We build welding cells for makers of trailer and machine frames. We want one standard unit for them: a floor track that carries two six-axis arc welding robot arms.
Both arms work on one long frame, which the hall crane sets down beside the track.

1. Volume: 50 machines a year.
2. Each arm travels at least 1,700 mm along the frame, at 0.4 m/s or more.
3. Each arm's wrist gets 3.0 m out from the track's centre line, at 1.2 m above the floor. Any travel across the track runs at 0.35 m/s or more.
4. While a frame is craned in, the track and all that the arms stand on keep within 600 mm of the centre line on the frame's side. Behind the line there is 2.1 m.
5. The footing fits a floor strip 4.4 m by 1.1 m and takes M20 anchors. The controller's cables rise from a floor duct at the middle of the track's length.
6. The whole machine weighs at most 3.5 t, the crane's limit.
7. Each tool flange carries 6 kg, torch included.
8. Each torch gets 350 A at 60% duty, from 400 V mains. Welding plugs are to EN 60974-12.
9. Another 1,500 N of wire and tools rides beside each arm.
10. If the controller fails, an arm running along the track at full speed must stop at the track's ends, or against the other arm's carriage, without damage.
11. Spatter and grinding dust are everywhere. Electric cables and gas hose run inside the arm.
12. Works cost: at most 110,000 dollars a machine, without controller.
13. The maker is a steel fabricator with a machine shop, and buys castings from a jobbing foundry. Its mill lifts a tool 400 mm at most; the foundry sets no more than twelve chills in a mould.

## Design

**Getting 3 m out, then out of the crane's way**

An arm fixed on the centre line needs 3.0 m of reach. A 2 m arm has links of 760 and 1,063 mm beyond a 185 mm offset. Stretched out with 6 kg, it loads its shoulder with an estimated 859 N m. Links 1.54 times as long, even at the same weight, need about 1,320 N m, and the chosen reducer is rated at 980. So the arm stays at 2,008 mm and its foot moves.

Each carriage carries a cross slide with 1,220 mm of stroke. Drawn back, deck and beam end 400 mm in front of the centre line. Run out, the arm's axis stands 1,360 mm in front of it.

**Weight and twist of the overhung deck**

The arm stands 1,400 mm ahead of the slider's centre. With arm, deck and load, the moment at the slider's edge is about 6 kN m. Two 75 × 6 tubes under a 15 mm plate have a section modulus of about 102,000 mm³, so the stress is 59 MPa.

Solid plates as stiff as deck and beam would be 54 and 57 mm thick. They would add some 490 kg a carriage and bring the machine to 4.2 t, over the crane's limit. Both frames are therefore tube boxes, and 4 mm floors close their overhangs against twist.

**Rails that hold down as well as up**

With the slide out and the arm stretched, a carriage tips forward with about 5.3 kN m. Over rails 600 mm apart that is 8.8 kN, against half the loaded carriage's weight of 5.9 kN. The rear rail is pulled up by 2.9 kN. Plain wheels would lift, so four size 35 ball blocks ride on two profile rails. The rails lie above two 150 × 250 × 8 beams. The arms' peak torques can also use up the bed's own stability, so the M20 anchors carry load.

**Driving along: one rack for both**

A 32 mm screw about 3.5 m long would whirl near 350 rpm, or 0.12 m/s at 20 mm lead. A rack has no such limit, and one rack serves both carriages.

The pinion has module 4 and 22 teeth, so its pitch radius is 44 mm. A 33:1 flat cycloidal reducer rated at 122 N m gives 122 / 0.044 = 2,770 N, taken as 2,750. That accelerates 1,213 kg at 2.3 m/s² before friction. The 1.5 kW motor could give 4.77 × 33 = 157 N m, so the reducer sets the limit. At 0.48 m/s the motor turns at 3,440 rpm; the required 0.4 m/s needs 2,870. The bracket's M8 screws sit in 10 mm holes, so the mesh can be set.

**Driving across: the screw's whirl decides**

The longest free length between nut and fixed bearing is about 1,800 mm. A 32 mm screw, with a root near 28 mm, may turn at about 1,300 rpm; 0.4 m/s at 20 mm lead needs 1,200. A 25 mm screw would stop near 1,000 rpm, or 0.33 m/s, which is too slow. The 3.18 N m motor pushes with 2π × 3.18 × 0.9 / 0.02 = 900 N. The screw's far bearing floats, so that the screw can grow.

**When the controller fails**

A carriage is estimated at 1,060 kg, plus 153 kg of wire and tools. At 0.48 m/s that is 140 J, and the motor's 1.4 kg rotor, up to 35 mm in radius, holds about 50 J more at 3,440 rpm. A hydraulic buffer takes 9,900 N × 23 mm = 228 J, so one at each end of the bed is enough if the drive is cut off. A drive that keeps up its rated push adds 2,750 N × 23 mm = 63 J, which is too much. Head-on, two carriages with their drives off bring 380 J. A single buffer between them fails, so each carriage has its own, and together they take 455 J. Inductive overtravel switches trip about 20 mm before the end buffers. They open a safety relay in the controller's cabinet, which takes the torque from that carriage's drives and drops its brakes without the controller. At 0.48 m/s the 20 mm last 42 ms, so relay and drives are bought for at most 40 ms together. Should they be late, the buffer's spare 38 J bear even the drive's peak push of 5,500 N for almost 7 mm more. Each drive also keeps its own speed limit, and trips on following error by itself.

**An arm with cables through its joints**

Motors in line with the joints are simpler, but they fill the space that the cables need. Axes 1 to 3 get hollow cycloidal reducers with the motor beside, through a spur stage. Axes 4 to 6 get strain wave units and belts.

| Axis | Total ratio | Motor × ratio, N m | Rated at the joint, N m |
|---|---|---|---|
| 1, 2 | 164 | 1,300 | 980 |
| 3 | 149 | 470 | 265 |
| 4 | 82 | 104 | 70 |
| 5 | 87 | 42 | 29 |
| 6 | 51 | 24 | 6.5 |

Axis 3 needs an estimated 259 N m at full reach. The payload 300 mm from axis 5 needs 18 N m, plus several for the wrist. On axis 6, 6.5 N m holds 6 kg up to 110 mm off the axis.

Base, turret and lower arm are ductile iron. With 6 N m to spare at axis 3, the housings from the elbow outward are aluminium.

**What 50 machines a year allow**

A hundred arms a year pay for sand patterns but not for dies, so the housings are sand-cast with draft and milled at their seats. The turret's shoulder stands 465 mm above the seat of motor 1, beyond the mill's 400 mm lift. The tools come in beside it. The turret needs an estimated twelve chills, exactly the foundry's limit.

Frames are sawn tube and laser-cut plate. They are welded, stress-relieved, and then ground 0.5 mm deep only where rails, rack, blocks, slide and arm sit. The slide's body is an extrusion with milled rail seats. Guards are folded sheet, and four small covers an arm are printed. To save cost, axes 1 and 2 have the same type of reducer and motor, and axes 5 and 6 the same type of motor.

**Current, cables and hoses**

The power source rides on the deck with the wire spool in it. On the floor, the wire's conduit would be long and would have to follow every move of the carriage. The price is that the return lead passes through the moving chains. That lead is 2 × 70 mm². At 350 × √0.6 = 271 A it carries 1.9 A/mm². The arm has ten 10 mm² strands and the torch eight, at 2.7 and 3.4 A/mm².

Closed energy chains of 150 mm radius lie on their sides, one in the bed and one beside the slide for each carriage. Socket panels stand on both sides of the floor duct.

**Assembly and service**

Weld and grind the bed, then fit buffers, switches, rails and rack. Add carriage, cross beam and drive, then slide and deck. Each arm is built aside and bolted down with four M16. Plugged ports in the slide's end blocks let a grease gun reach blocks and nut. Lids in the bed plate open onto the cables.

**Check against the brief**

1. 50 a year: met by the processes; no casting dies needed.
2. Travel 1,930 mm each between buffers, with the other carriage at its own end of the track, at 0.48 m/s. The overtravel switches take 20 mm at each end of the track, which leaves 1,890: 190 mm more than asked. Whether the stopping distances in 10 fit into that must be checked.
3. Wrist 3,367 mm out at 1.2 m height; slide 0.4 m/s: met.
4. 500 mm in front, over the feet; 1,850 mm behind, over the slide's motor: met.
5. Footing 3,980 × 1,000 mm, M20 anchors, duct: met. At the end of travel one cable tray passes the bed's end by 265 mm, so the fence must allow for it.
6. 3,190 kg, from two carriages of 1,060 and a bed of about 1,070: 310 kg under the limit, but by estimate and without the hoods in 11, so 9% to spare is no proof; masses to be summed from the finished model, and the machine to be weighed.
7. 6 kg: not shown at full reach, where axis 3 needs 259 of its 265 N m by estimate. The arm's weights must be worked out, and reducer 3 be a stronger one if they come out higher. The load's centre must lie within 300 mm of axis 5 and 110 mm of axis 6. Full acceleration at full reach shortens the life of reducers 2 and 3, so the controller must limit it, to values not yet set. At full speed the arm's motors turn at 4,700 to 5,900 rpm, which their supplier must confirm.
8. Plugs: met, rated at 500 A. 350 A: open, as current densities alone give no temperature; heating inside the arm and the torch to be calculated and tested.
9. 1,500 N: met for static strength, with 59 MPa in the deck against S235's yield of 235; fatigue at its welds is yet to be calculated. The free deck between source and arm is only about 420 mm long, and the model has nothing to fasten the load there. The buyer must say what has to fit, and fastenings must be added.
10. Runaway: met at the track's ends, with 190 J against an end buffer's 228. A drive still pushing at its rated force would bring 253 J, so the overtravel switches cut it off without the controller, in 40 ms of the 42 that there are. Between the carriages there is no such switch, and two drives still pushing bring 506 J against 455: missed. Missed also if the arms are stretched toward each other, for they collide before the buffers meet. Against both, a separate safety controller must watch carriages and arms, and cut the drives and drop the brakes before they meet; its stopping distances, to be worked out, cost working space. Five M8 hold the tow arm, which strikes the end buffer, and grip with 5 × 24 × 0.15 = 18 kN against 9.9; three would grip with 10.8, a thin margin.
11. Cables and gas run inside: met in the base, the lower arm and the forearm, missed between them. The bundle lies open where it leaves the hollow reducers: above the base, and beside the shoulder and the elbow joint. At the wrist the torch cable, with the gas hose in it, lies open between the prongs for about 200 mm, and the leads of motor 6 leave the wrist to reach their plugs. The welding wire's conduit also enters behind the elbow from outside. Hoods on turret and elbow must enclose the first three stretches, with room for the bundle to twist. The wrist must bend, so will the buyer accept spatter-proof sleeves there? Sealing against dust is to be tested.
12. Cost: not costed, so the limit of 110,000 dollars stays open until prices are gathered. Sand casting, shared drives, laser-cut frames and local grinding serve it.
13. Mill: met only if its head fits beside the turret's shoulder, about 160 mm from motor 1's axis; the shop must check. Foundry: unproven, by estimate and with nothing to spare. It must confirm the twelve chills, or the turret's thick spots must be thinned.

The model that follows doesn't have the fastenings of 9 or the hoods of 11 yet, nor the working limits that the safety controller of 10 will set. It can't be released before all three are worked out, the checks still open above are done and the buyer has accepted the sleeves.

design.py (build123d, millimetres) builds the pieces and their assembly, and ends with product, the parts list, where each made piece names the folder of its shop programs. Part 1 of 5:

FILE: design.py
"""Two six-axis arc welding arms on one floor track (axis 7), each on a cross slide (axis 8)."""

import math
from contextlib import contextmanager
from functools import cache
from typing import NamedTuple

from build123d import *


# ---------------------------------------------------------------- shop standards
PITCH = {3: 0.5, 4: 0.7, 5: 0.8, 6: 1, 8: 1.25, 10: 1.5, 12: 1.75, 16: 2, 20: 2.5}
TAP_DRILL = {3: 2.5, 4: 3.3, 5: 4.2, 6: 5, 8: 6.8, 10: 8.5, 12: 10.2, 16: 14, 20: 17.5}
CLEARANCE = {3: 3.4, 4: 4.5, 5: 5.5, 6: 6.6, 8: 9, 10: 11, 12: 13.5, 16: 17.5}  # ISO 273, medium
COUNTERBORE = {3: 6.5, 4: 8, 5: 10, 6: 11, 8: 14, 10: 17.5, 12: 20, 16: 26}
CAP_HEAD = {3: (5.5, 2.5), 4: (7, 3), 5: (8.5, 4), 6: (10, 5), 8: (13, 6), 10: (16, 8), 12: (18, 10), 16: (24, 14)}  # ISO 4762: head, key
BUTTON_HEAD = {3: (5.7, 1.65, 2), 4: (7.6, 2.2, 2.5), 5: (9.5, 2.75, 3), 6: (10.5, 3.3, 4)}  # ISO 7380: head, height, key
SUNK_HEAD = 2.24  # ISO 10642, in diameters
SCREW_NAMES = {"ISO4762": "Cap screw", "ISO7380": "Button screw", "ISO10642": "Countersunk screw"}
KEY = {8: (3, 1.4), 14: (5, 2.3), 16: (5, 2.3), 22: (6, 2.8), 32: (10, 3.3), 58: (16, 4.3), 80: (22, 5.4)}  # DIN 6885, by shaft: width, depth in the hub
DRAFT = 1.2  # degrees, on all patterns
SLOPE = math.tan(math.radians(DRAFT))
STOCK = 3  # left on castings for machining
LEAD_IN = 0.5
PLAY, MILLED_PLAY = 0.04, 0.14  # comes off a pilot whose seat is bored or milled to a gauge, or just milled
TIGHT, TURNED_TIGHT, THIN_HUB_TIGHT = 0.04, 0.09, 0.024  # goes on a pressed or shrunk seat: ground, turned, or under the smallest pinion
SNUG = 0.012  # k5 under a bearing's inner ring, N7 round its outer one
BACKLASH = 0.04  # of the module, off each gear's teeth
SKIM = 0.5  # ground off the seats of weldments
RING_LEAD, RING_SLOPE = 2.5, math.tan(math.radians(30))


# ---------------------------------------------------------------- machined features
class Holes(NamedTuple):
    """Like holes, drilled into a face against its normal."""

    face: Plane
    spots: list
    d: float
    depth: float
    thread: float = 0  # tapped so deep
    blind: bool = False
    sink_d: float = 0  # counterbore; a countersink if it has no depth
    sink: float = 0
    fine: float = 0  # pitch, if not coarse

    @property
    def tap_drill(self):
        return self.d - self.fine if self.fine else TAP_DRILL[self.d]

    def tools(self):
        r = (self.tap_drill if self.thread and self.blind else self.d) / 2
        side = [(self.d / 2, 0)]
        if self.sink_d:
            side = [(self.sink_d / 2, 0), *([(self.sink_d / 2, -self.sink), (self.d / 2, -self.sink)] if self.sink else [(self.d / 2, (self.d - self.sink_d) / 2)])]
        if self.thread and self.blind:
            side += [(self.d / 2, -self.thread), (r, -self.thread)]
        point = r / math.tan(math.radians(59)) if self.blind else 0
        one = spun([(0, 0), *side, (r, -self.depth), (0, -self.depth - point)])
        return [one.moved(self.face.location * Pos(*spot)) for spot in self.spots]


class Seat(NamedTuple):
    """A round pocket or bore, from top down to floor along the face's normal."""

    face: Plane
    d: float
    top: float
    floor: float
    cored: float = 0  # so wide it is open already
    fit: bool = False  # H7, with a lead-in
    at: tuple = (0, 0)
    spigot: float = 0  # so much stays standing in the middle; then it is this that fits
    lead: tuple = (LEAD_IN, 1)  # depth and slope of the lead-in

    def tools(self):
        r, s, (c, slope) = self.d / 2, self.spigot / 2, self.lead
        mouth = [(s, self.top), (r, self.top)]
        if self.fit:
            mouth = [(s, self.top - c), (s - c, self.top), (r, self.top)] if s else [(0, self.top), (r + c * slope, self.top), (r, self.top - c)]
        return [spun([*mouth, (r, self.floor), (s, self.floor)]).moved(self.face.location * Pos(*self.at))]


class Pad(NamedTuple):
    """A rectangle milled flat, from top down to floor; its corners have the cutter's radius."""

    face: Plane
    x: tuple
    y: tuple
    top: float
    floor: float
    cutter: float = 20

    def tools(self):
        with BuildPart() as swept:
            with BuildSketch(self.face.offset(self.floor)):
                with Locations((sum(self.x) / 2, sum(self.y) / 2)):
                    RectangleRounded(self.x[1] - self.x[0], self.y[1] - self.y[0], self.cutter / 2)
            extrude(amount=self.top - self.floor)
        return swept.solids()


class Skim(NamedTuple):
    """A level band that is ground from top to floor, once its weldment is stress-relieved and straightened."""

    x: tuple
    y: tuple
    top: float
    floor: float

    def tools(self):
        with BuildPart() as swept:
            block(self.x, self.y, sorted((self.top, self.floor)))
        return swept.solids()


class Bolts(NamedTuple):
    """Like screws across one joint face, whose normal points to their heads."""

    face: Plane
    spots: list
    m: int
    length: int
    grip: float  # from the joint face to the underside of the head
    kind: str = "ISO4762"

    def on(self, place):
        """The same screws, seen from a frame in which their own frame stands at place."""
        return self._replace(face=Plane((place.location if isinstance(place, Plane) else place) * self.face.location))

    def clear(self, sink=0, beyond=0):
        sink_d = COUNTERBORE[self.m] + (self.kind == "ISO7380") if sink else SUNK_HEAD * self.m * (self.kind == "ISO10642")
        return Holes(self.face.offset(self.grip + sink), self.spots, CLEARANCE[self.m], self.grip + sink + beyond, sink_d=sink_d, sink=sink)

    def tapped(self, through=0):
        if through:
            return Holes(self.face, self.spots, self.m, through, through)
        thread = math.ceil(self.length - self.grip + 1.5 * PITCH[self.m])
        return Holes(self.face, self.spots, self.m, thread + math.ceil(2 * PITCH[self.m]), thread, True)

    def places(self):
        return [self.face.location * Pos(*spot, self.grip) for spot in self.spots]


def machine(*features):
    """Cuts holes, seats and pads from the part that is being built."""
    if features:
        add([tool for feature in features for tool in feature.tools()], mode=Mode.SUBTRACT)


# ---------------------------------------------------------------- sketching aids
def level(z, way=1):
    """A level face that looks up, or down (then its second axis is -y)."""
    return Plane((0, 0, z), (1, 0, 0), (0, 0, way))


def side(y, way=-1):
    """An upright face that looks at the viewer (axes x, z), or away (axes x, -z)."""
    return Plane((0, y, 0), (1, 0, 0), (0, way, 0))


def end(x, way=1):
    """An upright face that looks forward (axes y, z), or back (axes -y, z)."""
    return Plane((x, 0, 0), (0, way, 0), (way, 0, 0))


def flipped(spots):
    return [(u, -v) for u, v in spots]


def polar(r, angle):
    return (r * math.cos(math.radians(angle)), r * math.sin(math.radians(angle)))


def circle(d, count, first=0):
    return [polar(d / 2, first + 360 * k / count) for k in range(count)]


def grid(us, vs):
    return [(u, v) for u in us for v in vs]


def both(u):
    return (-u, u)


def row(count, pitch):
    return [(k - (count - 1) / 2) * pitch for k in range(count)]


def spun(profile):
    """The solid that a profile of (r, z) corners gives when turned about Z."""
    with BuildPart() as turned:
        revolve(outline(profile, Plane.XZ), Axis.Z)
    return turned.solid()


def outline(corners, plane=Plane.XY):
    """A sketch through corners (u, v) or (u, v, radius)."""
    if sum(a[0] * b[1] - a[1] * b[0] for a, b in zip(corners, [*corners[1:], corners[0]])) < 0:
        corners = corners[::-1]
    with BuildSketch(plane) as drawn:
        Polygon(*[c[:2] for c in corners], align=None)
        for u, v, *radius in corners:
            if radius and radius[0]:
                fillet(drawn.vertices().sort_by_distance((u, v, 0))[0], radius[0])
    return drawn.sketch


def oblong(u, v, r=0):
    return [(u[0], v[0], r), (u[1], v[0], r), (u[1], v[1], r), (u[0], v[1], r)]


def mirrored(half):
    """A whole outline from its right half."""
    return [*half, *[(-u, *rest) for u, *rest in half[::-1] if u]]


def inset(corners, by):
    """The corners of an outline, moved inward all round."""
    turn = math.copysign(1, sum(a[0] * b[1] - a[1] * b[0] for a, b in zip(corners, [*corners[1:], corners[0]])))
    moved = []
    for before, here, after in zip([corners[-1], *corners[:-1]], corners, [*corners[1:], corners[0]]):
        a, b = (Vector(*here[:2]) - Vector(*before[:2])).normalized(), (Vector(*after[:2]) - Vector(*here[:2])).normalized()
        shift = Vector(-a.Y - b.Y, a.X + b.X) * (turn * by / (1 + a.dot(b)))
        radius = max(here[2] - by * math.copysign(1, turn * a.cross(b).Z), 0.5) if len(here) > 2 and here[2] else 0
        moved.append((here[0] + shift.X, here[1] + shift.Y, radius))
    return moved


def block(x, y, z, mode=Mode.ADD):
    with Locations((x[0], y[0], z[0])):
        Box(x[1] - x[0], y[1] - y[0], z[1] - z[0], align=Align.MIN, mode=mode)


def rod(d, z0, z1, plane=Plane.XY, spots=((0, 0),), mode=Mode.ADD):
    with Locations(*[plane.location * Pos(*spot, (z0 + z1) / 2) for spot in spots]):
        Cylinder(d / 2, abs(z1 - z0), mode=mode)


def prism(corners, z0, z1, plane=Plane.XY, mode=Mode.ADD):
    extrude(outline(corners, plane.offset(z0)), amount=z1 - z0, dir=plane.z_dir, mode=mode)


def turn(profile, plane=Plane.XY, mode=Mode.ADD):
    """Revolves (r, z) corners about the plane's normal."""
    revolve(outline(profile, Plane(plane.origin, plane.x_dir, -plane.y_dir)), Axis(plane.origin, plane.z_dir), mode=mode)


def terraced(corners, steps, plane=Plane.XY, mode=Mode.ADD):
    """Lofts an outline through steps of (height, inset): draft and bevels."""
    loft([outline(inset(corners, by), plane.offset(z)) for z, by in steps], ruled=True, mode=mode)


def drafted(corners, z0, z1, plane=Plane.XY, parting=0, edge=0):
    """A cast lump with draft from the parting, and its ends' edges rounded, save at the parting."""
    with BuildPart() as lump:
        heights = sorted({z0, z1, min(max(parting, z0), z1)})
        nearest = min(abs(z - parting) for z in heights)
        terraced(corners, [(z, (abs(z - parting) - nearest) * SLOPE) for z in heights], plane)
        if edge:
            rims = lump.edges().group_by(Axis(plane.origin, plane.z_dir))
            fillet([e for k, z in ((0, z0), (-1, z1)) if abs(z - parting) > nearest for e in rims[k]], edge)
    return lump.part


def sleeve(bore, d, z0, z1, c=LEAD_IN):
    """The profile of a ring with all four edges chamfered."""
    a, b = bore / 2, d / 2
    return [(a, z0 + c), (a + c, z0), (b - c, z0), (b, z0 + c), (b, z1 - c), (b - c, z1), (a + c, z1), (a, z1 - c)]


def gear(module, teeth, plane=Plane.XY):
    """Involute teeth of 20 degrees, one of them on +x."""
    pitch, slant = module * teeth / 2, math.radians(20)
    base, root, tip = pitch * math.cos(slant), pitch - 1.25 * module, pitch + module
    roll = lambda r: math.tan(a := math.acos(min(base / r, 1))) - a
    half = lambda r: math.degrees((math.pi / 2 - BACKLASH) * module / (2 * pitch) + roll(pitch) - roll(r))
    foot = max(base, root + 0.3 * module)
    heel = half(foot) + math.degrees(0.25 * module / root)
    radii = (foot, (foot + tip) / 2, tip)
    edges = []
    for k in range(teeth):
        middle = 360 * k / teeth
        for way in (-1, 1):
            edges.append(Edge.make_three_point_arc(*[polar(r, middle + way * half(r)) for r in radii]))
            a, b = polar(foot, middle + way * half(foot)), polar(root, middle + way * heel)
            edges.append(Edge.make_tangent_arc(a, (-a[0], -a[1]), b))
        edges.append(Edge.make_line(polar(tip, middle - half(tip)), polar(tip, middle + half(tip))))
        edges.append(Edge.make_line(polar(root, middle + heel), polar(root, middle + 360 / teeth - heel)))
    return plane * Face(Wire(edges))


def keyway(shaft, z0, z1):
    width, depth = KEY[shaft]
    block((0, shaft / 2 + depth), both(width / 2), (z0, z1), Mode.SUBTRACT)


def key(shaft, z0, z1):
    width, depth = KEY[shaft]
    block((0, shaft / 2 + depth - 0.3), both(width / 2 - 0.01), (z0, z1))


# ================================================================ sizes: bought drive units
class Servo(NamedTuple):
    """Flange face at z = 0, shaft downward; stator, brake and encoder end at the heights given."""

    frame: str
    square: float
    pilot: float
    pilot_h: float
    bolts: Bolts
    shaft: float
    shaft_l: float
    stator: float
    brake: float
    encoder: float
    torque: float  # rated, N m


SERVO_130 = Servo("130", 130, 110, 6, Bolts(level(0), circle(145, 4, 45), 8, 25, 12), 22, 45, 102, 136, 162, 7.96)
SERVO_TRACK = SERVO_130._replace(frame="130 short", stator=77, brake=107, encoder=150, torque=4.77)
SERVO_80 = Servo("80", 80, 70, 3, Bolts(level(0), circle(90, 4, 45), 6, 20, 10), 16, 35, 95, 125, 150, 3.18)
SERVO_60 = Servo("60", 60, 50, 3, Bolts(level(0), circle(70, 4, 45), 4, 12, 6), 14, 29, 62, 85, 105, 1.27)
SERVO_40 = Servo("40", 40, 30, 2.5, Bolts(level(0), circle(46, 2, 45), 3, 10, 5), 8, 25, 58, 82, 100, 0.48)


class Cycloid(NamedTuple):
    """A hollow cycloidal joint. Its output face is z = 0; gears and motor lie toward +z, the motor on +x."""

    size: str
    ratio: float
    shaft_d: float
    pilot: float
    flange_d: float
    length: float
    case_bolts: Bolts
    shaft_bolts: Bolts
    tube: tuple  # bore, outside, collar
    gear_seat: float
    module: float
    teeth: tuple  # pinion, centre gear
    gears: tuple  # from, to
    bearing: tuple  # bore, outside, width
    tube_seal: tuple
    shaft_seal: tuple
    cord: float
    back: float  # the motor's face
    servo: Servo

    @property
    def face(self):
        return self.case_bolts.face.origin.Z

    @property
    def offset(self):
        return self.module * sum(self.teeth) / 2

    @property
    def motor(self):
        return Pos(self.offset, 0, self.back)

    @property
    def motor_floor(self):
        """Of the motor's seat: the pilot squeezes its O-ring by a fifth."""
        return self.back - self.servo.pilot_h - 0.8 * MOTOR_CORD

    def grease_holes(self, joint, spots):
        return Holes(joint.offset(self.back), spots, 10, self.back - self.roof + 1, 11, True, fine=1)  # DIN 906 M10x1

    @property
    def groove(self):
        return (self.face + self.length) / 2

    @property
    def roof(self):
        return self.gears[1] + 1

    def seats(self, joint, mouth):
        """What is machined into the housing round this joint, whose rim lies at z = mouth."""
        out, (_, race, race_w), (_, seal, seal_w) = Plane(joint.origin, joint.x_dir, -joint.z_dir), self.bearing, self.tube_seal
        room, way = self.pilot - 4, self.tube[1] + 4
        return [
            Seat(out, self.flange_d + 4, -mouth, -self.face, room - 2 * STOCK),
            Seat(out, self.pilot, -self.face, -self.length - 1, room - 2 * STOCK, True, lead=(RING_LEAD, RING_SLOPE)),
            Seat(out, room, -self.length - 1, -self.roof, way - 2 * STOCK),
            Seat(out, race + SNUG, -self.roof, -self.roof - race_w, way - 2 * STOCK, True),  # the outer ring slides in with the reducer
            Seat(out, seal, -self.roof - race_w, -self.roof - race_w - seal_w - 1, way - 2 * STOCK, True),
            Seat(out, way, -self.roof - race_w - seal_w - 1, -self.back - 9, way - 2 * STOCK),
            self.case_bolts.on(joint).tapped(),
            Seat(joint, self.servo.pilot, self.back, self.motor_floor, 0, True, (self.offset, 0)),
            Seat(joint, self.module * (self.teeth[0] + 2) + 2, self.motor_floor, self.gears[0] - 2, at=(self.offset, 0)),
            self.servo.bolts.on(joint.location * self.motor).tapped(),
        ]

    def core(self, mouth):
        """The profile of the sand core in the gear room, from z = mouth on."""
        room, way = (self.pilot - 4) / 2 - STOCK, self.tube[1] / 2 + 2 - STOCK
        return [(room, mouth), (room, self.roof - STOCK, 4), (way, self.roof - STOCK), (way, self.back), (way - 2, self.back + 30), (0, self.back + 34)]


MOTOR_CORD = 2.5
BIG = Cycloid("100", 36.75, 176, 210, 250, 68, Bolts(level(48, -1), circle(233, 14, 180 / 14), 10, 35, 20), Bolts(level(0, -1), circle(122, 9, 20), 12, 35, 18),
              (54, 60, 70), 80, 2, (22, 98), (76, 96), (70, 90, 10), (60, 80, 8), (176, 196, 8), 3.55, 120, SERVO_130)
SMALL = Cycloid("27", 31.57, 124, 150, 181, 56, Bolts(level(42, -1), circle(166, 12, 15), 8, 30, 18), Bolts(level(0, -1), circle(82, 8, 22.5), 8, 30, 18),
                (36, 40, 48), 58, 1.25, (24, 113), (61, 75), (50, 65, 7), (40, 58, 7), (124, 140, 8), 2.65, 95, SERVO_80)


class Belt(NamedTuple):
    """A GT timing belt, and its pulleys' teeth."""

    pitch: float
    width: float
    face: float  # of a pulley, with its flanges
    cord: float  # from the pulley's tips to the pitch line
    back: float


THIN_BELT, WIDE_BELT = Belt(3, 9, 13, 0.38, 1.2), Belt(5, 15, 18, 0.57, 1.9)  # the wide one bears 420 N; axis 6 pulls 400 at its peak


class Guide(NamedTuple):
    """A profile rail along y, standing on z = 0, and its ball block (DIN 645 sizes)."""

    width: float
    height: float
    length: float
    block: tuple  # width, length, underside
    rail_bolts: Bolts
    block_bolts: Bolts


# ================================================================ sizes: track (axis 7), from the middle of the bed's footprint
BED_W, BED_L = 800, 3980
FOOT, FOOT_T, FOOT_X, FOOT_STATIONS = 200, 25, 400, row(4, 1240)
BED_BEAM, BED_WALL, END_T = (150, 250), 8, 10
BED_PLATE_T, BED_TOP = 25, 300
BED_Z = (FOOT_T, BED_TOP - BED_PLATE_T)
BED_INSIDE = BED_W - 2 * BED_BEAM[0]
TUBE, TUBE_WALL, PLATE_T, SHEET_T, LID_SHEET = 75, 6, 15, 2, 3
TIE_Z, TIE_STATIONS = 87.5, (-1920, -240, 240, 1920)  # cross tubes
RAIL_X, RAIL_Z, RAIL_PITCH = 300, BED_TOP - SKIM, 80
TRACK_GUIDE = Guide(34, 29, 3920, (70, 112, 7.5), Bolts(level(0), grid([0], row(49, RAIL_PITCH)), 8, 30, 17), Bolts(level(48), grid(both(25), both(25)), 8, 20, 9 - SKIM))
RAILS = [Pos(x, 0, RAIL_Z) for x in both(RAIL_X)]
RAIL_SEATS = [Skim((x - 22, x + 22), both(BED_L / 2), BED_TOP, RAIL_Z) for x in both(RAIL_X)]  # one rail is drawn tight along a straightedge; the other and the racks are set from it by dial gauge
ANCHOR_HOLES = grid([55], both(60))  # for M20 anchors
LEVELLING = Holes(level(FOOT_T), [(55, 0)], 20, FOOT_T, FOOT_T)
RACK_MODULE, PINION_TEETH, RACK_TEETH, RACK_COUNT, RACK_BAR, STRIP_T = 4, 22, 40, 7, (40, 30), 10
RACK_PITCH, RACK_Z = RACK_MODULE * math.pi, BED_TOP + STRIP_T - SKIM
RACK_L, RACK_START = RACK_TEETH * RACK_PITCH, -156 * RACK_PITCH
DRIVE_X, DRIVE_Y = -78, -325
RACK_X = DRIVE_X + RACK_MODULE * (PINION_TEETH / 2 - 1)  # its tips
RACK_BOLTS = Bolts(level(BED_TOP - RACK_Z), grid([25], row(4, RACK_L / 4)), 8, 40, 28)
RACKS = [Pos(RACK_X, RACK_START + (k + 0.5) * RACK_L, RACK_Z) for k in range(RACK_COUNT)]  # butted to pitch with a gauge rack
GUARD_L = 1960
GUARD_SCREWS = Bolts(level(0), grid([22], row(3, 900)), 6, 12, SHEET_T, "ISO7380")
RAIL_GUARD, RACK_GUARD = (36, 79, 108), (40, 45, 34)  # foot, height, roof
RAIL_GUARD_PLACES = [Rot(0, 0, a) * Pos(360, y, BED_TOP) for a in (0, 180) for y in both(GUARD_L / 2 + 1)]
RACK_GUARD_PLACES = [Pos(10, y, BED_TOP) for y in both(GUARD_L / 2 + 1)]
HATCH_X, HATCH_L, HATCH_Y = (65, 235), 800, row(4, 940)
HATCH_SCREWS = Bolts(level(BED_TOP), grid((HATCH_X[0] + 10, HATCH_X[1] - 10), both(HATCH_L / 2 + 10)), 4, 12, LID_SHEET, "ISO10642")
HATCHES = [Pos(0, y, 0) for y in HATCH_Y]
BED_HOLES = [bolts.on(place).tapped() for bolts, places in ((TRACK_GUIDE.rail_bolts, RAILS), (RACK_BOLTS, RACKS), (GUARD_SCREWS, RAIL_GUARD_PLACES + RACK_GUARD_PLACES), (HATCH_SCREWS, HATCHES)) for place in places]
TRACK_END, BUFFER = 1560, (30, 90)  # a carriage's furthest place; the buffers' size
LOOP_R, TROUGH_Z = 150, TIE_Z + TUBE / 2  # both slides have an energy chain that lies on its side
TOW_X, TOW_W, TOW_T = -66, 120, 15  # tow arm
STOP_Y, STOP_Z, STOP_BAR = TRACK_END + TOW_W / 2 + BUFFER[1], 247, 40
BUFFER_BLOW = 9900
STOP_HOLE = Holes(side(STOP_Y), [(TOW_X + TOW_T / 2, STOP_Z)], 10, 22, 18, True)
SWITCH_X = TOW_X + TOW_T + 19  # the switches are screwed in to a gap of 2, and locked
SWITCH_HOLES = Holes(end(SWITCH_X + 6), [(STOP_Y - 110, STOP_Z), (STOP_Y - 260, STOP_Z)], 12, 6, 6, fine=1)  # overtravel, home
PANEL_Y, PANEL_Z = 180, 165  # the controller's cables rise from a floor duct between two socket panels

# ================================================================ sizes: carriage, from the floor under its middle
CARRIAGES = {"near": (-700, 0), "far": (700, 1000)}  # place along the track, stroke of the slide
CARRIAGE_W, CARRIAGE_L, CARRIAGE_Z = 700, 560, RAIL_Z + TRACK_GUIDE.block_bolts.face.origin.Z - SKIM
CARRIAGE_TOP = CARRIAGE_Z + PLATE_T
TRACK_BLOCKS = [Pos(x, y, RAIL_Z) for x, y in grid(both(RAIL_X), both(210))]
BLOCK_SEATS = [Skim((x - 50, x + 50), both(CARRIAGE_L / 2), CARRIAGE_Z, CARRIAGE_Z + SKIM) for x in both(RAIL_X)]
BEAM_X, BEAM_W, MODULE_Z = (-1700, 400), 440, 508
BEAM_Z = MODULE_Z + SKIM - PLATE_T - TUBE
SADDLE_Z = BEAM_Z - PLATE_T
RISER, RISER_X = (PLATE_T, SADDLE_Z - CARRIAGE_TOP), 232
BEAM_TIES, FRAME_FLOOR_T = (BEAM_X[0] + TUBE / 2, (TUBE - BED_W) / 2, BEAM_X[1] - TUBE / 2), 4  # floors between the ties close beam and deck into torsion boxes
RISER_BOLTS = Bolts(level(RISER[1]), grid([0], (-265, -238, 238, 265)), 8, 30, PLATE_T)
RISER_PLACES = [Pos(x, 0, CARRIAGE_TOP) for x in both(RISER_X)]
TOW_BOLTS = Bolts(level(CARRIAGE_Z), grid([TOW_X + TOW_T / 2], row(5, 22.5)), 8, 30, PLATE_T)  # their grip bears the end buffer's blow
DRIVE_W, DRIVE_Z, DRIVE_TOP, CHEEK_T = 220, 362, 505, 10
DRIVE_SPAN = (DRIVE_X - DRIVE_W / 2, DRIVE_X + DRIVE_W / 2)
DRIVE_BOLTS = Bolts(side(-BEAM_W / 2 - PLATE_T), grid((DRIVE_X - 95, DRIVE_X + 95), (446, 482)), 8, 25, PLATE_T)
DRIVE_BACK_Y = -BEAM_W / 2 - 2 * PLATE_T
GEARBOX_L, GEARBOX_SHAFT, GEARBOX_RATIO = 50, 32, 33  # a flat cycloidal unit that reaches through the drive plate and round the motor's shaft
GEARBOX_BOLTS = Bolts(level(0, -1), SERVO_130.bolts.spots, 8, 20, 7)
DRIVE = Pos(DRIVE_X, DRIVE_Y, DRIVE_Z)
STRUT_X, STRUT_Y, STRUT_Z, STRUT = 100, (BEAM_W / 2, 505), BEAM_Z + TUBE / 2, 40  # one on each cross beam, toward the other; their two buffers meet cap to cap
STRUT_HOLE = Holes(side(STRUT_Y[1], 1), [(STRUT_X, -STRUT_Z)], 10, 22, 18, True)
STRUT_PLACES = {"near": Location(), "far": Pos(2 * STRUT_X, 0, 0) * Rot(0, 0, 180)}
OILER_Y = 250
OILER_SCREWS = Bolts(level(CARRIAGE_Z), grid((RACK_X - 58, RACK_X - 22), [OILER_Y]), 6, 25, PLATE_T)
TRAY_X, TRAY_Y, TRAY_Z, TRAY_ARMS = (-1700, -280), (250, 695), 450, (-1600, -1000, -400)
TRAY_SCREW = Bolts(level(TRAY_Z), [(0, 265)], 6, 12, SHEET_T, "ISO7380")
SLIDE_TOW_X, SLIDE_TOW_T = -1450, 8

# ================================================================ sizes: cross slide (axis 8)
MODULE_W, MODULE_H, END_L, FLOOR_RAW, FLOOR_T = 300, 115, 50, 13, 11
MODULE_X = (BEAM_X[0] + END_L, BEAM_X[1] - END_L)
MODULE_SECTION = mirrored([(MODULE_W / 2, 0), (MODULE_W / 2, 51), (142, 51), (142, FLOOR_RAW + 3), (139, FLOOR_RAW), (50, FLOOR_RAW), (48, 15)])
SLIDE_GUIDE = Guide(28, 26, 1980, (60, 120, 6), Bolts(level(-FLOOR_T), grid([0], row(25, RAIL_PITCH)), 8, 35, 25), Bolts(level(42), grid(both(20), both(30)), 8, 30, 21))
SLIDE_RAIL_Y, SCREW_Z, SCREW_D, SCREW_LEAD = 105, 557, 32, 20
SLIDE_RAILS = [Pos(sum(MODULE_X) / 2, y, MODULE_Z + FLOOR_T) * Rot(0, 0, 90) for y in both(SLIDE_RAIL_Y)]
MODULE_SEAT = Skim(BEAM_X, both(MODULE_W / 2 + 2), MODULE_Z + SKIM, MODULE_Z)
SLIDE_SEATS = [Pad(level(0), (MODULE_X[0] - 15, MODULE_X[1] + 15), (y - SLIDE_GUIDE.width / 2 - 2, y + SLIDE_GUIDE.width / 2 + room), FLOOR_RAW, FLOOR_T, 10) for y, room in zip(both(SLIDE_RAIL_Y), (2, 0))]  # the far rail lies against its shoulder
SLIDER_X, SLIDER_W, SLIDER_Z, LID_T = (-1550, -950), 360, (561, 628), 12
SLIDE_BLOCKS = [Pos(sum(SLIDER_X) / 2 + way * 230, y, MODULE_Z + FLOOR_T) * Rot(0, 0, way * 90) for y, way in grid(both(SLIDE_RAIL_Y), both(1))]  # their nipples look outward
STROKE = (MODULE_X[0] + BUFFER[1] - SLIDER_X[0], MODULE_X[1] - BUFFER[1] - SLIDER_X[1])
SCREW = Plane((0, 0, SCREW_Z), (0, 1, 0), (1, 0, 0))  # its z is the carriage's x
SLIDE_MOTOR = Plane((BEAM_X[0], 0, SCREW_Z), (0, 1, 0), (-1, 0, 0))
SUPPORT_X = (-1620, -1585)
SUPPORT_BOLTS = Bolts(level(MODULE_Z), grid((SUPPORT_X[0] + 8, SUPPORT_X[1] - 8), both(35)), 8, 70, 56)  # BK20: 70 x 19
NUT_FACE, NUT_NIPPLE = SLIDER_X[1] + 25, 33
NUT_BOLTS = Bolts(SCREW.offset(NUT_FACE), circle(65, 4, 45), 8, 30, 12)  # DIN 69051 flange
BRACKET_BOLTS = Bolts(end(SLIDER_X[1]), grid(both(52), (574, 594)), 8, 35, 17)
END_BOLTS = Bolts(level(0), grid([END_L / 2], both(128)), 8, 80, 68)
COVER_SCREWS = Bolts(level(MODULE_H - SHEET_T), grid([END_L / 2], both(70)), 5, 12, SHEET_T, "ISO7380")
END_PLACES = [Pos(BEAM_X[0], 0, MODULE_Z), Pos(BEAM_X[1], 0, MODULE_Z) * Rot(0, 0, 180)]
END_AXIS = (0, SCREW_Z - MODULE_Z)
END_BUFFER = Holes(end(END_L), [(100, 80)], 10, 22, 18, True)
COUPLING_X, COUPLING_HUB, COUPLING_SCREW, PORT_D, PLUG_TIGHT = (-1689, -1639), 21, 14, 12, 0.2
KEY_PORT = Holes(level(MODULE_H), [(COUPLING_X[0] + COUPLING_HUB / 2 - BEAM_X[0], COUPLING_SCREW)], PORT_D, MODULE_H - END_AXIS[1] - 10)  # over the clamp screw of the coupling's motor hub
BLOCK_PORTS = Holes(end(0, -1), grid(both(SLIDE_RAIL_Y), [FLOOR_T + 34]), PORT_D, END_L)  # with the slider at that end, a grease gun's lance reaches the nipples
NUT_PORT = Holes(end(0, -1), [(NUT_NIPPLE, END_AXIS[1])], PORT_D, END_L)
END_CUTS = [*[Pad(level(0), (-15, END_L + 15), y, MODULE_H - SHEET_T, 100) for y in ((140, 165), (-165, -140))], END_BOLTS.clear(MODULE_H - SHEET_T - END_BOLTS.grip), COVER_SCREWS.tapped(), END_BUFFER, BLOCK_PORTS]
MOTOR_END_CUTS = [*END_CUTS, KEY_PORT, Seat(end(0, -1), SERVO_80.pilot, 0, -4, 0, True, END_AXIS), Seat(end(0, -1), 48, -4, -END_L - 1, at=END_AXIS), SERVO_80.bolts.on(END_PLACES[0].inverse() * SLIDE_MOTOR.location).tapped()]
FAR_BEARING = (20, 47, 14)  # 6204; its outer ring slides, so that the screw can grow
FAR_END_CUTS = [*END_CUTS, NUT_PORT, Seat(end(END_L), FAR_BEARING[1] + SNUG, 0, -FAR_BEARING[2] - 2, 0, True, END_AXIS), Seat(end(END_L), 40, -FAR_BEARING[2] - 2, -20, at=END_AXIS)]
SLIDER_RUN = (SLIDER_X[0] - 30, SLIDER_X[1] + 30)
SLIDER_BOLTS = Bolts(level(SLIDER_Z[1]), grid([sum(SLIDER_X) / 2 + x for x in (-260, -190, 190, 260)], both(166)), 10, 45, LID_T + PLATE_T)
SLIDER_CUTS = [Pad(level(0), SLIDER_RUN, both(152), SLIDER_Z[1], 606), *[Pad(level(0), SLIDER_RUN, y, 606, 573, 14) for y in ((136, 152), (-152, -136))],
               *[Pad(level(0, -1), SLIDER_RUN, sorted((way * (SLIDER_W / 2 - 2), way * (SLIDER_W / 2 + 20))), -SLIDER_Z[0], -573) for way in both(1)],
               Pad(level(0, -1), SLIDER_RUN, both(28), -SLIDER_Z[0], -585), *[SLIDE_GUIDE.block_bolts.on(p).clear(24) for p in SLIDE_BLOCKS], SLIDER_BOLTS.tapped(), BRACKET_BOLTS.tapped()]
NUT_BRACKET = ((SLIDER_X[1], NUT_FACE), both(66), (525, 606))
NUT_BRACKET_CUTS = [Seat(SCREW, 50, NUT_FACE, SLIDER_X[1] - 1, 0, True), NUT_BOLTS.tapped(25), BRACKET_BOLTS.clear(8)]

# ================================================================ sizes: deck and power source, with the slide at 0
DECK_X, DECK_W, DECK_Z = (-1600, 400), 560, 655
DECK_TOP = DECK_Z + TUBE + PLATE_T
DECK_BAY = 430
DECK_TIES = (DECK_X[0] + TUBE / 2, *[DECK_X[1] - TUBE / 2 - k * DECK_BAY for k in (3, 2, 1, 0)])
ARM = Pos(150, 0, DECK_TOP - SKIM)
ARM_SEAT = Skim((-50, DECK_X[1]), both(DECK_W / 2), DECK_TOP, DECK_TOP - SKIM)
WELD_NUT = (16, 24, 13)  # DIN 929, under the deck plate
WELDER_W, WELDER_BEVEL, WHEEL_D = 340, 22, 48
WELDER = [(-1298, 796), (-595, 796), (-617, 820), (-617, 970), (-593, 970), (-593, 997), (-631, 1033), (-693, 1384), (-727, 1384), (-738, 1362), (-760, 1353), (-1298, 1353)]
WELDER_SIDE = [(-1298, 796), (-618, 796), (-640, 820), (-640, 990), (-616, 972), (-616, 996), (-653, 1032), (-713, 1358), (-729, 1358), (-740, 1345), (-760, 1331), (-1298, 1331)]
WHEELS = grid((-1200, -740), both(130))
CLAMP_FOOT = Bolts(level(0), [(0, 46)], 6, 16, 5)  # wheel clamps
CLAMP_AXLE = Bolts(side(15, 1), [(0, -WHEEL_D / 2)], 6, 16, 5)
CLAMP_PLACES = [Pos(x, y, DECK_TOP) * Rot(0, 0, 180 * (y > 0)) for x, y in WHEELS]

# ================================================================ sizes: sockets, energy chains and cable clamps, all
SOCKETS = {"M40": (40, 50), "M23": (25, 32), "M12": (16, 20), "Weld": (24, 34), "Gas": (14, 19)}  # shank, collar
SOCKET_NAMES = {"M40": "round feed-through connector M40, 630 V", "M23": "round feed-through connector M23, 630 V", "M12": "round feed-through connector M12", "Weld": "insulated welding current feed-through, 500 A, for a twist-lock plug on each side", "Gas": "bulkhead gas fitting for 6 hose"}
SOCKET_OUT, SOCKET_IN = 18, 16
WELD_PLUG, WELD_PIN = (30, 40), (13, 14)  # EN 60974-12
TORCH_PLUG, TORCH_PIN = (32, 6), (24, 8)  # a power pin that screws into the feeder
CLAMP_STUD = 6
SPACERS = ((3, 10, 4), (5, 25, 12), (5, 60, 5), (5, 80, 5))  # thread, length, stud
BED_SOCKETS = {"power": ("M40", (195, -PANEL_Z)), "signal": ("M23", (135, -PANEL_Z)), "mains": ("M23", (85, -PANEL_Z)), "gas": ("Gas", (50, -PANEL_Z)), "slides": ("M23", (15, -PANEL_Z)),
               "limits": ("M12", (0, -PANEL_Z - 35)), "arc": ("M12", (60, -PANEL_Z - 35)), "work": ("Weld", (110, -PANEL_Z - 34))}
ARM_SOCKETS = {"power": ("M40", (-216, -83)), "signal": ("M23", (-281, -98)), "weld": ("Weld", (-259, -68)), "gas": ("Gas", (-287, -63)), "feeder": ("M12", (-251, -104))}
CHAIN_W, CHAIN_H, CHAIN_PITCH, CHAIN_LINKS = 50, 66, 57, {"track": 29, "slide": 21}
CHAIN_END_L, CHAIN_BORE = 30, 40
FIXED_SCREWS = Bolts(level(0), grid(both(15), [-26]), 6, 12, 4, "ISO7380")
TOW_FOOT, TOW_FOOT_T, TOW_FOOT_Z = oblong((-70, 34), (-175, 30), 4), 8, CHAIN_H + 18  # about the moving end; its middle, above the chain's floor
MOVING_SCREWS = Bolts(level(-TOW_FOOT_T / 2), grid(both(15), [0]), 6, 20, TOW_FOOT_T)
TOW_POST = Holes(level(-TOW_FOOT_T / 2, -1), [(-50, 160)], 5, TOW_FOOT_T, TOW_FOOT_T)
LOOP_Z, SLIDE_LOOP_Z = TROUGH_Z + SHEET_T, TRAY_Z + SHEET_T
LOOP_X, LOOP_Y = TOW_X - TOW_FOOT[1][0], DECK_W / 2 + SLIDE_TOW_T - TOW_FOOT[0][0]
RISE_X, TOW_END_Y, TROUGH_END_Y, TRAY_END_X = LOOP_X + TOW_POST.spots[0][0], 185, 600, -810
CABLE_WAY = oblong((RISE_X - 45, RISE_X + 40), both(130), 20)
TRAY_END = Pos(TRAY_END_X, LOOP_Y + 2 * LOOP_R, SLIDE_LOOP_Z) * Rot(0, 0, 90)
TRAY_HOLES = [Holes(Plane(TRAY_END), FIXED_SCREWS.spots, CLEARANCE[6], SHEET_T)]
TROUGH_SHIFT = -TIE_STATIONS[2] - TIE_STATIONS[3]  # from the far trough to the near one
TROUGH_ENDS = [Pos(LOOP_X + 2 * LOOP_R, y, LOOP_Z) * Rot(0, 0, 180 * (y < 0)) for y in both(TROUGH_END_Y)]
TROUGH_HOLES = [Holes(Plane(place), FIXED_SCREWS.spots, CLEARANCE[6], SHEET_T) for place in (Pos(0, -TROUGH_SHIFT, 0) * TROUGH_ENDS[0], TROUGH_ENDS[1])]
ALONG_X = Rot(0, 0, 90)  # lays a tube across the track, its +x side away from the viewer
BED_POST_Y = (420, 760, 1200)
BED_POSTS = Holes(end(-BED_BEAM[0] / 2, -1), [(way * y, 85) for way in (1, -1) for y in BED_POST_Y], 5, BED_WALL, BED_WALL)
DRIVE_POST = Holes(level(DRIVE_Z), [(DRIVE_SPAN[0] + 14, DRIVE_Y - 68)], 5, PLATE_T, PLATE_T)
BEAM_POST_X, DECK_POST_X = (-330, -945, -1560), (-1000, -800, -560, -260)
BEAM_POSTS = Holes(end(TUBE / 2), [(sum(BEAM_X) / 2 - x, 15) for x in BEAM_POST_X], 5, TUBE_WALL, TUBE_WALL)
DECK_POSTS = Holes(end(TUBE / 2), [(sum(DECK_X) / 2 - x, 0) for x in DECK_POST_X], 5, TUBE_WALL, TUBE_WALL)
BED_EARTH = Bolts(side(PANEL_Y, 1), [(150, -PANEL_Z - 42)], 6, 10, 1)
BEAM_EARTH = Bolts(BEAM_POSTS.face, [(sum(BEAM_X) / 2 + 500, 15)], 6, 10, 1)
DECK_EARTH = Bolts(DECK_POSTS.face, [(sum(DECK_X) / 2 + 1260, 0)], 6, 10, 1)

# ================================================================ sizes: the arm's axes
SHOULDER_X, SHOULDER_Z, LOWER_ARM_L, ELBOW_OFFSET, FOREARM_L, WRIST_L = 185, 528, 760, 220, 1040, 215
LEAN, DROOP = 1, 3.2
ARM_FACE = -80  # where the lower arm meets both its reducers
JOINT_1 = Plane((0, 0, 80), (-1, 0, 0), (0, 0, 1))
JOINT_2 = Plane((SHOULDER_X, ARM_FACE, SHOULDER_Z), (0, 0, -1), (0, 1, 0))
JOINT_3 = Plane((0, ARM_FACE, 0), (polar(1, 30)[0], 0, polar(1, 30)[1]), (0, 1, 0))
GREASE_HOLES = {1: BIG.grease_holes(JOINT_1, [(25, -75), (25, 54)]), 2: BIG.grease_holes(JOINT_2, [(-85, 0), (35, -80)]), 3: SMALL.grease_holes(JOINT_3, [(-50, -30), (20, 55)])}  # fill and vent
FRONT = side(0)  # side outlines are drawn here; heights on it run toward the viewer
STOP_PIN_D, STOP_PIN_H, STOP_STUD = 25, 30, (20, 24)
STOP_ANGLES = {1: both(172.7), 2: (-102.1, 157.5), 3: (-95.2, 85.7)}  # where the hard stops meet, from the zero pose; the controller halts 2 degrees before


def gauge_hole(face, spot, depth=8):
    """Each axis has a reamed hole on either side of its joint: a gauge with two pins enters them only at the mastering pose"""
    return Holes(face, [spot], 4, depth, blind=True)


# ---------------------------------------------------------------- base, from axis 1 on the deck
BASE_R, BASE_H, FOOT_H, BASE_PARTING = 192, 178, 35, 12
BOX_X, BOX_W, BOX_TOP = (-317, -130), 238, 136
BASE_BOLTS = Bolts(level(0), grid(both(160), both(160)), 16, 50, 20)
BASE_DOWELS = Holes(level(0, -1), [(176, 125), (-125, -176)], 8, FOOT_H)
BOX_LID, BOX_WINDOW = oblong((-311, -179), (37, 129), 10), oblong((-299, -191), (50, 116), 10)
BOX_SCREWS = [Bolts(side(way * BOX_W / 2, way), grid((-303, -187), (-way * 45, -way * 121)), 4, 10, LID_SHEET, "ISO7380") for way in both(1)]
BATTERY_BOX, BATTERY_TOP = oblong((-319, -228), both(60), 6), 192
BATTERY_SCREWS = Bolts(level(BOX_TOP), grid([-273], both(68)), 4, 10, 4, "ISO7380")
PACK_SCREWS = Bolts(level(BOX_TOP), grid([-295], both(40)), 4, 10, 3, "ISO7380")
STOP_PIN = Holes(level(BASE_H - 2), [(-209, 0)], STOP_STUD[0], 33, 28, True)
BASE_GAUGE = gauge_hole(side(BASE_R - 3, 1), (0, -169))
EARTH_BAR_SCREWS = Bolts(level(62, -1), grid((-125, -55), [-75]), 4, 12, 6)
BASE_POST = Holes(level(62, -1), [(-92, 0)], 5, 13, 10, True)
MARK_SCREW = Bolts(end(186), [(0, 169)], 6, 30, 22)
BASE_SHAFT_HOLES = BIG.shaft_bolts.on(JOINT_1).clear(5, 6)
BASE_CUTS = [
    Pad(level(0, -1), both(260), both(230), STOCK + 1, 0, 50), Pad(level(0, -1), (-165, 115), (197, 222), STOCK + 1, -24), BASE_DOWELS, Holes(level(0, -1), BASE_BOLTS.spots, CLEARANCE[16], FOOT_H), BASE_BOLTS.clear(FOOT_H - BASE_BOLTS.grip + 1),
    Seat(BASE_POST.face, 16, 3, 0, at=BASE_POST.spots[0]), BASE_POST, Pad(EARTH_BAR_SCREWS.face, (-138, -42), (-87, -63), 3, 0), EARTH_BAR_SCREWS.tapped(), Seat(JOINT_1, 216, 7, 4, 80), Seat(JOINT_1, BIG.shaft_d, 4, 0, 80, True),
    Pad(level(0), (-335, -224), both(90), BOX_TOP + 3, BOX_TOP), Holes(level(BOX_TOP), [(-255, 0)], 24, 12), BATTERY_SCREWS.tapped(10), PACK_SCREWS.tapped(10),
    Seat(level(0), 30, BASE_H + 1, BASE_H - 2, at=STOP_PIN.spots[0]), STOP_PIN, Pad(level(0), (186, 215), both(50), BASE_H + 1, 160), MARK_SCREW.tapped(14),
    *[cut for s in BOX_SCREWS for cut in (Pad(s.face, (-335, -176), tuple(sorted(-s.face.z_dir.Y * z for z in (35.5, 150))), 5, 0), Holes(s.face, s.spots, s.m, 20, 17, True))],
]

# ---------------------------------------------------------------- turret, in the base's frame
TURRET_Z, SHOULDER_R, SHOULDER_Y = (180, 207), 136, (-70, 43)
NECK = [(196, 56, 182, -68, 82, 32), (255, 62, 214, -68, 70, 32), (320, 67, 243, -68, 52, 32), (385, 70, 271, -68, 39, 32), (450, 70, 299, -68, 37, 32), (505, 76, 314, -66, 35, 32)]  # z, x from, x to, y from, y to, radius
WALL_IRON = 12
BRACKET_Y, BRACKET_T, BRACKET_Z = -70.5, 5, 202
BRACKET = [(-158, 214), (-158, 362, 4), (-70, 362, 10), (-12, 408, 10), (70, 408, 10), (95, 419), (113, 403), (75, 333), (166, 280, 4), (166, 214)]
BRACKET_FOOT = Bolts(level(BRACKET_Z), grid((-90, 0), [-93]), 6, 12, BRACKET_T, "ISO7380")
TURRET_COVER = [(-248, 211, 5), (-248, 293, 5), (-190, 293, 3), (-184, 309, 5), (-42, 347, 8), (50, 347, 8), (193, 271, 12), (193, 211, 5)]
COVER_NOTCH = oblong((-48, -2), (298, 400), 22)
TURRET_COVER_Y = (79, 161)  # rim and face, toward the viewer
COVER_BEVEL = [(167, -162), (200, -162), (200, -136)]  # seen from above
SIDE_SCREWS = Bolts(side(BRACKET_Y - BRACKET_T - 80), [(0, 226.5), (156, 226.5)], 5, 12, 4, "ISO7380")
NOTCH_SCREW = Bolts(side(BRACKET_Y - BRACKET_T - 60), [(-25, 322)], 5, 12, 4, "ISO7380")
BOARD, BOARD_T = (100, 70), 1.6
BOARD_PLACE = side(BRACKET_Y - BRACKET_T - 10).location * Pos(-95, 262)
BOARD_SCREWS = Bolts(level(0), grid(both(45), both(30)), 3, 6, BOARD_T)
TURRET_POST = Holes(side(BRACKET_Y, 1), [(0, -322)], 5, BRACKET_T, BRACKET_T)
BOARD_POST = Holes(side(BRACKET_Y - BRACKET_T), [(-12, 280)], 5, BRACKET_T, BRACKET_T)
GROMMET_AT, GROMMET_D = (32, 285), 32

BRACKET_HOLES = [*[Holes(side(BRACKET_Y - BRACKET_T), s.spots, 5, BRACKET_T, BRACKET_T) for s in (SIDE_SCREWS, NOTCH_SCREW)], TURRET_POST, BOARD_POST, Holes(Plane(BOARD_PLACE).offset(-10), BOARD_SCREWS.spots, 3, BRACKET_T, BRACKET_T)]
SHOULDER_POST = Holes(JOINT_2.offset(BIG.back), [(58, 106)], 5, 13, 10, True)
TURRET_GAUGES = [gauge_hole(side(BASE_R - 1, 1), (0, -189)), gauge_hole(end(SHOULDER_X + SHOULDER_R + 1), (-22, SHOULDER_Z))]
SHOULDER_RING = (11, 16)  # keeps spatter off the reducer's screws
TURRET_CUTS = [
    Seat(level(0, -1), 2 * SHOULDER_R + 8, -120, -JOINT_1.origin.Z - BIG.face, 190), Seat(level(0, -1), 450, -173, -TURRET_Z[0], spigot=330),
    Pad(JOINT_1, (BIG.offset - 69, BIG.offset + 85), both(69), BIG.back + 8, BIG.back), Pad(level(0), (-125, 28), (-110, -66), TURRET_Z[1] + 1, BRACKET_Z), BRACKET_FOOT.tapped(), *BIG.seats(JOINT_1, BIG.face - 1)[1:],
    Pad(JOINT_2, (-195, 150), both(165), BIG.back + STOCK + 1, BIG.back, 50), Pad(JOINT_2, (BIG.offset, 196), (-100, 135), BIG.back + 12, BIG.back), *BIG.seats(JOINT_2, 9), SHOULDER_POST,
    *[Seat(GREASE_HOLES[1].face, 16, 8, 0, at=spot) for spot in GREASE_HOLES[1].spots], GREASE_HOLES[1], GREASE_HOLES[2],
]

# ---------------------------------------------------------------- lower arm, from axis 2, upright
ARM_PARTING, ARM_WALL, CAP_Y, HUB_R = -120, 8, -160, (110, 104)
LOWER_ARM = [(25, -103, 102, -170, -78, 15), (80, -105, 92, -181, -79, 15), (140, -108, 78, -189, -81, 15), (215, -115, 71, -193, -83, 15), (290, -119, 67, -195, -83, 15), (370, -117, 65, -195, -83, 15), (450, -112, 62, -195, -83, 15),
             (525, -108, 60, -193, -83, 15), (595, -102, 62, -188, -83, 15), (655, -94, 69, -181, -81, 15), (700, -92, 84, -170, -79, 15), (735, -96, 96, -152, -78, 15)]  # z, x from, x to, y from, y to, radius
ARM_ROOM = [(30, -62, 62, -143, -103, 8), (85, -88, 74, -143, -94, 8), (145, -99, 69, -153, -91, 8), (215, -107, 63, -180, -93, 8), (290, -111, 59, -187, -93, 8), (370, -109, 57, -187, -93, 8), (450, -104, 54, -186, -93, 8),
            (525, -100, 52, -177, -93, 8), (595, -93, 53, -153, -92, 8), (660, -80, 56, -151, -92, 8), (735, -42, 42, -150, -103, 8)]
SHOULDER_SCOOP = [(-69, 20, 8), (72, 20, 8), (33, 144, 12), (-67, 128, 12)]
ELBOW_SCOOP = [(-58, 752, 6), (-71, 606, 6), (36, 595, 6), (52, 752, 6)]
ELBOW_DIMPLE = [(-36, 692, 4), (-33, 612, 4), (-7, 610, 4), (22, 688, 4)]
HUBS = [Plane((0, ARM_FACE, z), (1, 0, 0), (0, 1, 0)) for z in (0, LOWER_ARM_L)]
CAPS = [(168, Bolts(level(0), circle(157, 3, 90), 4, 10, LID_SHEET, "ISO7380")), (120, Bolts(level(0), circle(110, 3, 90), 4, 10, LID_SHEET, "ISO7380"))]
CAP_PLACES = [side(CAP_Y).location * Pos(0, z) for z in (0, LOWER_ARM_L)]
ARM_WINDOWS, ARM_WINDOW_X = ((215, 290), (306, 454), (470, 545)), (-57, 7)
ARM_LID_SCREWS = Bolts(side(-85, 1), grid((-68, 18), (-225, -535)), 4, 10, SHEET_T, "ISO7380")
ARM_POSTS = Holes(ARM_LID_SCREWS.face, [(sum(ARM_WINDOW_X) / 2, -(a[1] + b[0]) / 2) for a, b in zip(ARM_WINDOWS, ARM_WINDOWS[1:])], 5, ARM_WALL + 1, ARM_WALL + 1)
LIFTING_HOLE, WASHER = Holes(end(68), [(ARM_PARTING, 551)], 20, 17, 17), (21, 37, 3)  # for an eye bolt; a hexagon screw shuts it
ARM_PINS = [Holes(hub.offset(2), flipped(spots), STOP_STUD[0], 28, 28) for hub, spots in zip(HUBS, ([(-78, 149)], [(0, -123)]))]  # axis 2 backward; axis 3 both ways
ARM_PIN_BOSSES = [Plane(FRONT.location * Pos(u, pins.face.origin.Z - v)) for pins in ARM_PINS for u, v in pins.spots]
ARM_GAUGES = [gauge_hole(end(HUB_R[0]), (-88, 0)), gauge_hole(end(-HUB_R[1], -1), (88, LOWER_ARM_L - 12), 9)]
ARM_PAD_HOLES = Holes(end(-120, -1), grid((-ARM_PARTING - 11, -ARM_PARTING + 11), [489]), 6, 11, 9, True)  # for a holder of the wire's conduit
LOWER_ARM_CUTS = [
    *[cut for hub, c, r in zip(HUBS, (BIG, SMALL), HUB_R) for cut in (Seat(hub, 2 * r + 6, 8, 4, 2 * r - 90), Seat(hub, c.shaft_d - 20, 8, 4, c.tube[2] - 6), Seat(hub, c.shaft_d, 4, 0, c.tube[2] - 6, True), c.shaft_bolts.on(hub).clear(4, 1))],
    *[cut for p, (d, s) in zip(CAP_PLACES, CAPS) for cut in (Seat(Plane(p), d + 1, 3, 0, d - 28), s.on(p).tapped())],
    *[Seat(pins.face, 40, STOCK + 1, 0, at=spot) for pins in ARM_PINS for spot in pins.spots],
    Pad(ARM_LID_SCREWS.face, (-80, 30), (-562, -198), 4, 0), ARM_LID_SCREWS.tapped(ARM_WALL + 1), ARM_POSTS, Pad(side(ARM_PARTING, 1), (LIFTING_HOLE.face.origin.X, 125), (-586, -516), 23, -23), LIFTING_HOLE,
]

# ---------------------------------------------------------------- elbow, from axis 3, with the forearm level
ELBOW_R, ELBOW_Y, HEAD_W, HEAD_BACK, RING_D, RING_X = 104, (-70, 18), 176, 36, 214, (156, 176, 186)
ELBOW_NECK = [(-78, 30, 9), (-78, 118, 9), (60, 118, 9), (70, 140, 9), (164, 140, 9), (166, 106, 12), (92, -46, 9)]
ELBOW_SHELF = [(-77, 103, 6), (-75, 123, 6), (-14, 123, 14), (9, 146, 6), (140, 146, 6), (140, 103, 6)]
NECK_POCKETS = [[(114, 26, 4), (135, 70, 4), (85, 70, 4)], oblong((78, 118), (78, 96), 4)]
HEAD = [(HEAD_BACK - STOCK, 160, 12), (HEAD_BACK - STOCK, 314, 12), (162, 314, 12), (162, 102, 12), (128, 100, 12)]
HEAD_ROOM = [(45, 166, 10), (45, 303, 20), (146, 303, 20), (146, 126, 10), (108, 126, 10)]
SIDE_COVER = [(39, 162, 8), (39, 309, 8), (154, 309, 8), (154, 107, 8), (131, 106, 12)]
SIDE_BOSS = [(47, 198, 22), (48, 301, 24), (150, 303, 24), (150, 158, 22), (123, 143, 22)]
AXIS_4 = Plane((0, 0, ELBOW_OFFSET), (0, 1, 0), (1, 0, 0))  # its z is the elbow's x
ROLL_CASE, ROLL_FLANGE, ROLL_OUT, ROLL_RATIO = (150, 112), (190, 166), (120, 196), 50  # diameter and x of the strain wave unit
ROLL_SEAL, GUARD_TUBE = (120, 140, 7), (50, 54)
RING_BOLTS = Bolts(level(ROLL_FLANGE[1]), circle(172, 6, 30), 6, 25, 14)
SIDE_COVER_SCREWS = [Bolts(side(way * HEAD_W / 2, way), [(x, -way * z) for x, z in ((46, 302), (147, 302), (141, 119), (47, 167))], 4, 12, 5, "ISO7380") for way in both(1)]
BACK_SCREWS = Bolts(end(HEAD_BACK, -1), grid(both(75), (215, 285)), 4, 12, 5)
ELBOW_POST = Holes(JOINT_3.offset(SMALL.back), [polar(86, -76)], 5, 13, 10, True)
ELBOW_GAUGES = [gauge_hole(end(-ELBOW_R, -1), (28, -12), 9), gauge_hole(side(RING_D / 2, 1), (168, -ELBOW_OFFSET))]
ELBOW_PAD_HOLES = Holes(level(323), grid([97], both(28)), 6, 13, 11, True)  # for a holder of the wire's conduit
ELBOW_CUTS = [
    Seat(JOINT_3, 198, SMALL.back + STOCK + 1, SMALL.back, 30), Seat(JOINT_3, 110, SMALL.back + STOCK + 1, SMALL.back, at=(SMALL.offset, 0)), *SMALL.seats(JOINT_3, 9), ELBOW_POST, GREASE_HOLES[3],
    Seat(AXIS_4, RING_D + 8, RING_X[1] + 6, RING_X[1], 140), Seat(AXIS_4, ROLL_FLANGE[0] + 2, RING_X[1], ROLL_FLANGE[1], 140), Seat(AXIS_4, ROLL_CASE[0], ROLL_FLANGE[1], 128, 140, True), RING_BOLTS.on(AXIS_4).tapped(),
    *[cut for s in SIDE_COVER_SCREWS for cut in (Pad(s.face, (15, 155), tuple(sorted(-s.face.z_dir.Y * z for z in (88, 328))), STOCK + 1, 0), s.tapped())],
    Pad(BACK_SCREWS.face, both(110), (147, 330), STOCK + 1, 0), BACK_SCREWS.tapped(),
]
HOLLOW_HUB, PULLEY_W = 60, THIN_BELT.face
ROLL_TEETH, ROLL_CENTRES, ROLL_PLATE_X, ROLL_PULLEY_X = (44, 72), 64.75, (81, 87), 96  # a 306 belt, taut
ROLL_POSTS = Holes(level(ROLL_CASE[1], -1), circle(130, 4, 45), 5, 18, 16, True)
ROLL_MOTOR = Plane((0, -ROLL_CENTRES, ROLL_PLATE_X[0]), (1, 0, 0), (0, 0, -1))  # on axis 4's frame
FEEDER_X, WIRE_INLET = (12, 56), 14  # the conduit from the power source's push feeder plugs in through the rear cover; it belongs to the cell's dress pack
FEEDER_SCREWS = Bolts(level(FEEDER_X[1], -1), ROLL_POSTS.spots[2:], 5, 12, 4, "ISO7380")

# ---------------------------------------------------------------- forearm and fork, from axis 4 above axis 3
FOREARM_D, FOREARM_FLAT, FOREARM_X, FLANGE_T, WALL_ALU, SPIGOT = 132, 57, (221, 634), (29, 20), 5, (108, 4)
FOREARM_FLANGE = mirrored([(59, -66.5, 14), (60, -33, 11), (78, -33, 5), (78, 33, 5), (60, 33, 11), (59, 66.5, 14)])
FLANGE_SPOTS = grid(both(67), both(22))
ADAPTER_X = (ROLL_OUT[1] - 4, FOREARM_X[0])
ADAPTER_BOLTS = Bolts(end(ROLL_OUT[1]), circle(86, 6), 8, 25, 12)
ROOT_BOLTS = Bolts(end(FOREARM_X[0]), FLANGE_SPOTS, 8, 35, 20)
FORK_BOLTS = Bolts(end(FOREARM_X[1], -1), FLANGE_SPOTS, 8, 25, 11)
ADAPTER_CUTS = [Seat(end(0, -1), ROLL_OUT[0], -ADAPTER_X[0], -ROLL_OUT[1], 0, True), Seat(end(0), SPIGOT[0], FOREARM_X[0], FOREARM_X[0] - SPIGOT[1] - 0.5, 0, True),
                Seat(end(0), 52, FOREARM_X[0] - SPIGOT[1] - 0.5, ROLL_OUT[1] - 1), ADAPTER_BOLTS.clear(8.5, 1), ROOT_BOLTS.tapped()]
ROOT_SEAT, FORK_SEAT = FOREARM_X[0] + ROOT_BOLTS.grip, FOREARM_X[1] - FORK_BOLTS.grip
FOREARM_CUTS = [*[cut for face in (end(FOREARM_X[0], -1), end(FOREARM_X[1])) for cut in (Seat(face, 200, SPIGOT[1] + 5, SPIGOT[1], 84), Seat(face, 200, SPIGOT[1], 0, fit=True, spigot=SPIGOT[0] - MILLED_PLAY))],
                *[Holes(face, FLANGE_SPOTS, CLEARANCE[8], t + 2) for face, t in zip((end(FOREARM_X[0], -1), end(FOREARM_X[1])), FLANGE_T)],
                *[Pad(side(0, way), x, both(40), 80, FOREARM_FLAT + 2.5) for way in both(1) for x in ((ROOT_SEAT, ROOT_SEAT + 24), (FORK_SEAT - 24, FORK_SEAT))]]
FORK_W, FORK_GAP, FORK_ROOT, PRONG_SEAT, FORK_COVER_H = 156, 96, 790, 58, 20
FORK = [(631, 76, 9), (752, 77, 60), (800, 72, 60), (1087, 42, 45), (1087, -50, 45), (835, -32, 150), (775, -40, 60), (748, -56, 60), (718, -76, 20), (631, -76, 9)]
PRONG_POCKET = [(795, 59, 10), (932, 46, 10), (932, -26, 10), (795, -19, 10)]
